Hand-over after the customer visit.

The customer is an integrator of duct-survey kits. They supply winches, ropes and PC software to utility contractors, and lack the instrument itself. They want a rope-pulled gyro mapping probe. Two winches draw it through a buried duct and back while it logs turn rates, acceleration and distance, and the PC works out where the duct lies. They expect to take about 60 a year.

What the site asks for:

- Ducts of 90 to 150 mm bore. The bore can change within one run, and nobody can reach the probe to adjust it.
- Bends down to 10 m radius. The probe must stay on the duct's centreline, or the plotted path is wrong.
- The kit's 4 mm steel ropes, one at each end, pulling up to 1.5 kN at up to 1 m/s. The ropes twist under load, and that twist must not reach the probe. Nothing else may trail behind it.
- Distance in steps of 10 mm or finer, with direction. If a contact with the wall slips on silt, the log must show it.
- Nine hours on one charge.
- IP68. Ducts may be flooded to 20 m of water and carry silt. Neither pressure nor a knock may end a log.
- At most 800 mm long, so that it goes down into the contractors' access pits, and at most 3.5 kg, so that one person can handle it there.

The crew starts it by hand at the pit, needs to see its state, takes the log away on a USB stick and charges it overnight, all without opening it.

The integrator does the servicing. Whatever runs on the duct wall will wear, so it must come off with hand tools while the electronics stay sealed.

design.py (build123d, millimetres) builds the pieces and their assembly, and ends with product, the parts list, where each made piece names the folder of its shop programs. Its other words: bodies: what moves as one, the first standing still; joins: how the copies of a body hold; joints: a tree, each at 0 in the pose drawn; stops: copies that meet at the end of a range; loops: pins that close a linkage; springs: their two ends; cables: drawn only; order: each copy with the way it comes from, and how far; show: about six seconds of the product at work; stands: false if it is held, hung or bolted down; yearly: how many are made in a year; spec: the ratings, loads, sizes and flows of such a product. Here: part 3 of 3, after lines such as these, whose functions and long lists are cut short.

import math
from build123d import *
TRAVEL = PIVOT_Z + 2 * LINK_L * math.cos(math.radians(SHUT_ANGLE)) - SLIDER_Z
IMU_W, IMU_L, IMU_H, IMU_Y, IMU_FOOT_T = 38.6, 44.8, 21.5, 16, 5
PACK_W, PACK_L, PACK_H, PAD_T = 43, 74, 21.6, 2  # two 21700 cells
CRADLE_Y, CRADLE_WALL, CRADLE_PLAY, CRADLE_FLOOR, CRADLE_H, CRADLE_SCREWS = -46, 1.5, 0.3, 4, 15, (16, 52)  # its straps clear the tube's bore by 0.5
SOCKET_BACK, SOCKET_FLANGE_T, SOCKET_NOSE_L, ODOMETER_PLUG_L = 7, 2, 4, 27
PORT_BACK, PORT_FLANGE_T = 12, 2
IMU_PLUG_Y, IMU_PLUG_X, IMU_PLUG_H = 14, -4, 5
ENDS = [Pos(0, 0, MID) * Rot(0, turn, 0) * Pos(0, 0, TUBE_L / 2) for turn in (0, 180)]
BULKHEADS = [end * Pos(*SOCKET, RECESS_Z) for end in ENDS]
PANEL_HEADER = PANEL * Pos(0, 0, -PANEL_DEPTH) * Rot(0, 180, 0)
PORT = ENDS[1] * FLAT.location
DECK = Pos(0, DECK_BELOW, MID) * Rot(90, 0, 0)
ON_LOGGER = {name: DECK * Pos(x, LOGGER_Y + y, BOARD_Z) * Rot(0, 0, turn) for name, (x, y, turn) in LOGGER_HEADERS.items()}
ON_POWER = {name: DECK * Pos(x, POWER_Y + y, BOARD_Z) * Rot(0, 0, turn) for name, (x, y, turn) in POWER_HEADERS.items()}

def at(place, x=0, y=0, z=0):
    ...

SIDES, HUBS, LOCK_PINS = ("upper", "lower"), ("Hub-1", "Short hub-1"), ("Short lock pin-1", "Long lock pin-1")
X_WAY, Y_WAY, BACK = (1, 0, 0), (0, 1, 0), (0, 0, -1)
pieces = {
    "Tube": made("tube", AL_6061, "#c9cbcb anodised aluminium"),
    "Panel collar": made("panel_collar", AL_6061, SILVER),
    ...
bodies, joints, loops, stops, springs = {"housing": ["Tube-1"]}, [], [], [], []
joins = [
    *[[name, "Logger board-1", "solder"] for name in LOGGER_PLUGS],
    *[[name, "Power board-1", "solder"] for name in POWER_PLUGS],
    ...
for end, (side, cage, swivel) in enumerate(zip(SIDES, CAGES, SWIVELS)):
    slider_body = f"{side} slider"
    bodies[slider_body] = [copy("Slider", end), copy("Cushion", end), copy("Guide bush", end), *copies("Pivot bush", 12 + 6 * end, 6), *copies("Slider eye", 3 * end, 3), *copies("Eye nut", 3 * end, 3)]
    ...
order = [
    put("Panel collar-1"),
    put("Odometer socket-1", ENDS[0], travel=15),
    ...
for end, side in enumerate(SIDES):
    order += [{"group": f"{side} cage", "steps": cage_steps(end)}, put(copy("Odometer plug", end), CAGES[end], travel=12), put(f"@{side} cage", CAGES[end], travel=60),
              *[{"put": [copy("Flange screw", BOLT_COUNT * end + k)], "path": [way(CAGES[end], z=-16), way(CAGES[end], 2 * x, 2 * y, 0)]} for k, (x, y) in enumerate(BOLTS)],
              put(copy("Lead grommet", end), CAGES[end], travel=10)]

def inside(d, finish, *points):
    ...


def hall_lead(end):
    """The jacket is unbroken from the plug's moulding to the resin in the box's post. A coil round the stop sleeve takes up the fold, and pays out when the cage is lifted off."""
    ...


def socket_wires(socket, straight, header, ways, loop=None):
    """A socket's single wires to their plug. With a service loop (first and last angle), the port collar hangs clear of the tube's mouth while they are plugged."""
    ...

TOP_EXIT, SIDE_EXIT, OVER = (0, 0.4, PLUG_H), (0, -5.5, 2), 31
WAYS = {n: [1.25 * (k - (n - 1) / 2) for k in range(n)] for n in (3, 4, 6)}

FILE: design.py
# Rails: 7.2 V (2S pack, 0.35 A, 1 A fuse) -> key latch -> 5 V step-down (0.45 A by a 0.75 A fuse to the trunk; 0.5 A fuse to a USB stick) -> 3.3 V regulator on the logger (0.1 A).
#   The charger's 8.4 V, 0.7 A comes in by the port and the power board, and the charger reads the pack's thermistor by the same plug.
# Inertial unit: 5 V 0.3 A and RS-422, on the logger's transceiver, by the sensor cable. Each pair has a TVS array at the logger's plug.
# Hall boards: 5 V 7 mA each, on two quadrature timers of the logger; the upper by its socket lead, the lower by its socket lead and the trunk.
#   Each is fed through 150 ohms, so a shorted lead takes 33 mA and the log runs on. Their outputs and the USB pair have ESD clamps.
# Keys and lamps: on the logger's pins, by the panel cable; the power key also pulls the latch on, by the trunk, and only the logger can drop it.
#   Deep water may close either key or both, so from the start of a log the logger takes no notice of any key, whether the wheels turn or not.
#   A USB stick in the port, whose cap is off only out of the duct, ends the log and frees the keys; a long press then cuts the supply. A flat battery closes the log too.
# There are no motors or brakes on board, and so no stop button: the winches start and stop the probe.
cables = [
    *hall_lead(0), *hall_lead(1),
    inside(3, "grey rubber", (ON_POWER["trunk"], TOP_EXIT, (0, 0, 1)), (DECK, (4.5, -80, OVER), Y_WAY), (DECK, (6, 0, OVER), Y_WAY), (DECK, (5, 46, OVER), Y_WAY), (ON_LOGGER["trunk"], TOP_EXIT, BACK)),
    inside(2.5, "black rubber", (DECK, (IMU_PLUG_X, IMU_Y + IMU_PLUG_Y + 4, IMU_H + IMU_PLUG_H / 2), Y_WAY), (DECK, (-10.5, 55, 24), Y_WAY), (ON_LOGGER["sensor"], TOP_EXIT, BACK)),
    *[inside(1, finish, (DECK, (at(ON_POWER["battery"], x)[0], CRADLE_Y - PACK_L / 2, 20), (0, -1, 0)), (ON_POWER["battery"], (x, *TOP_EXIT[1:]), BACK))
      for x, finish in zip(WAYS[3], ("red rubber", "yellow rubber", "black rubber"))],
    *[inside(0.9, "grey rubber", (PANEL_HEADER, (x, *TOP_EXIT[1:]), (0, 0, 1)), (ENDS[0], (2 - x, 0, 3), BACK), (ON_LOGGER["panel"], (x, *SIDE_EXIT[1:]), Y_WAY)) for x in WAYS[6]],
    *socket_wires(PORT, (PORT_BACK, PORT_BACK + 8), ON_POWER["port"], 6, (150, 475)),
    *socket_wires(BULKHEADS[0], (SOCKET_BACK,), ON_LOGGER["odometer"], 4),
    *socket_wires(BULKHEADS[1], (SOCKET_BACK,), ON_POWER["odometer"], 4, (90, 660)),
]


def pull(fold, degrees, twist):
    """The cages face opposite ways, so their wheels turn in opposite senses."""
    move = {f"spin {side} {k}": sense * degrees for side, sense in zip(SIDES, (-1, 1)) for k in (1, 2, 3)}
    return {**move, **{f"{side} {name}": value for side in SIDES for name, value in (("fold", fold), ("twist", twist), ("rope swing", twist / 3))}}


product = {
    "name": "Gyro duct mapping probe",
    "yearly": 60,
    "pieces": pieces,
    "bodies": bodies,
    "joins": joins,
    "joints": joints,
    "loops": loops,
    "stops": stops,
    "springs": springs,
    "cables": cables,
    "order": order,
    "show": [{"light": True, "seconds": 0.5},
             {"move": pull(TRAVEL, 90, 0), "seconds": 1.2},
             {"move": pull(24, 180, 30), "seconds": 0.6},
             {"move": pull(24, 1260, 200), "seconds": 1.6, "steady": True},
             {"move": pull(24, 180, 30), "seconds": 1.4, "steady": True},
             {"move": pull(0, 0, 0), "seconds": 1}],
    "stands": False,  # it lies in a pipe, whose wall folds the cages and turns the wheels; pipe and ropes aren't drawn
    "spec": {"grams": 2970,
             "volts": 7.2, "watts": 2.3, "run_hours": 9, "ip": 68,
             "loads": [{"on": "Thimble-1", "newtons": 1500, "way": [0, 0, 1]}, {"on": "Thimble-2", "newtons": 1500, "way": [0, 0, -1]}]},
}
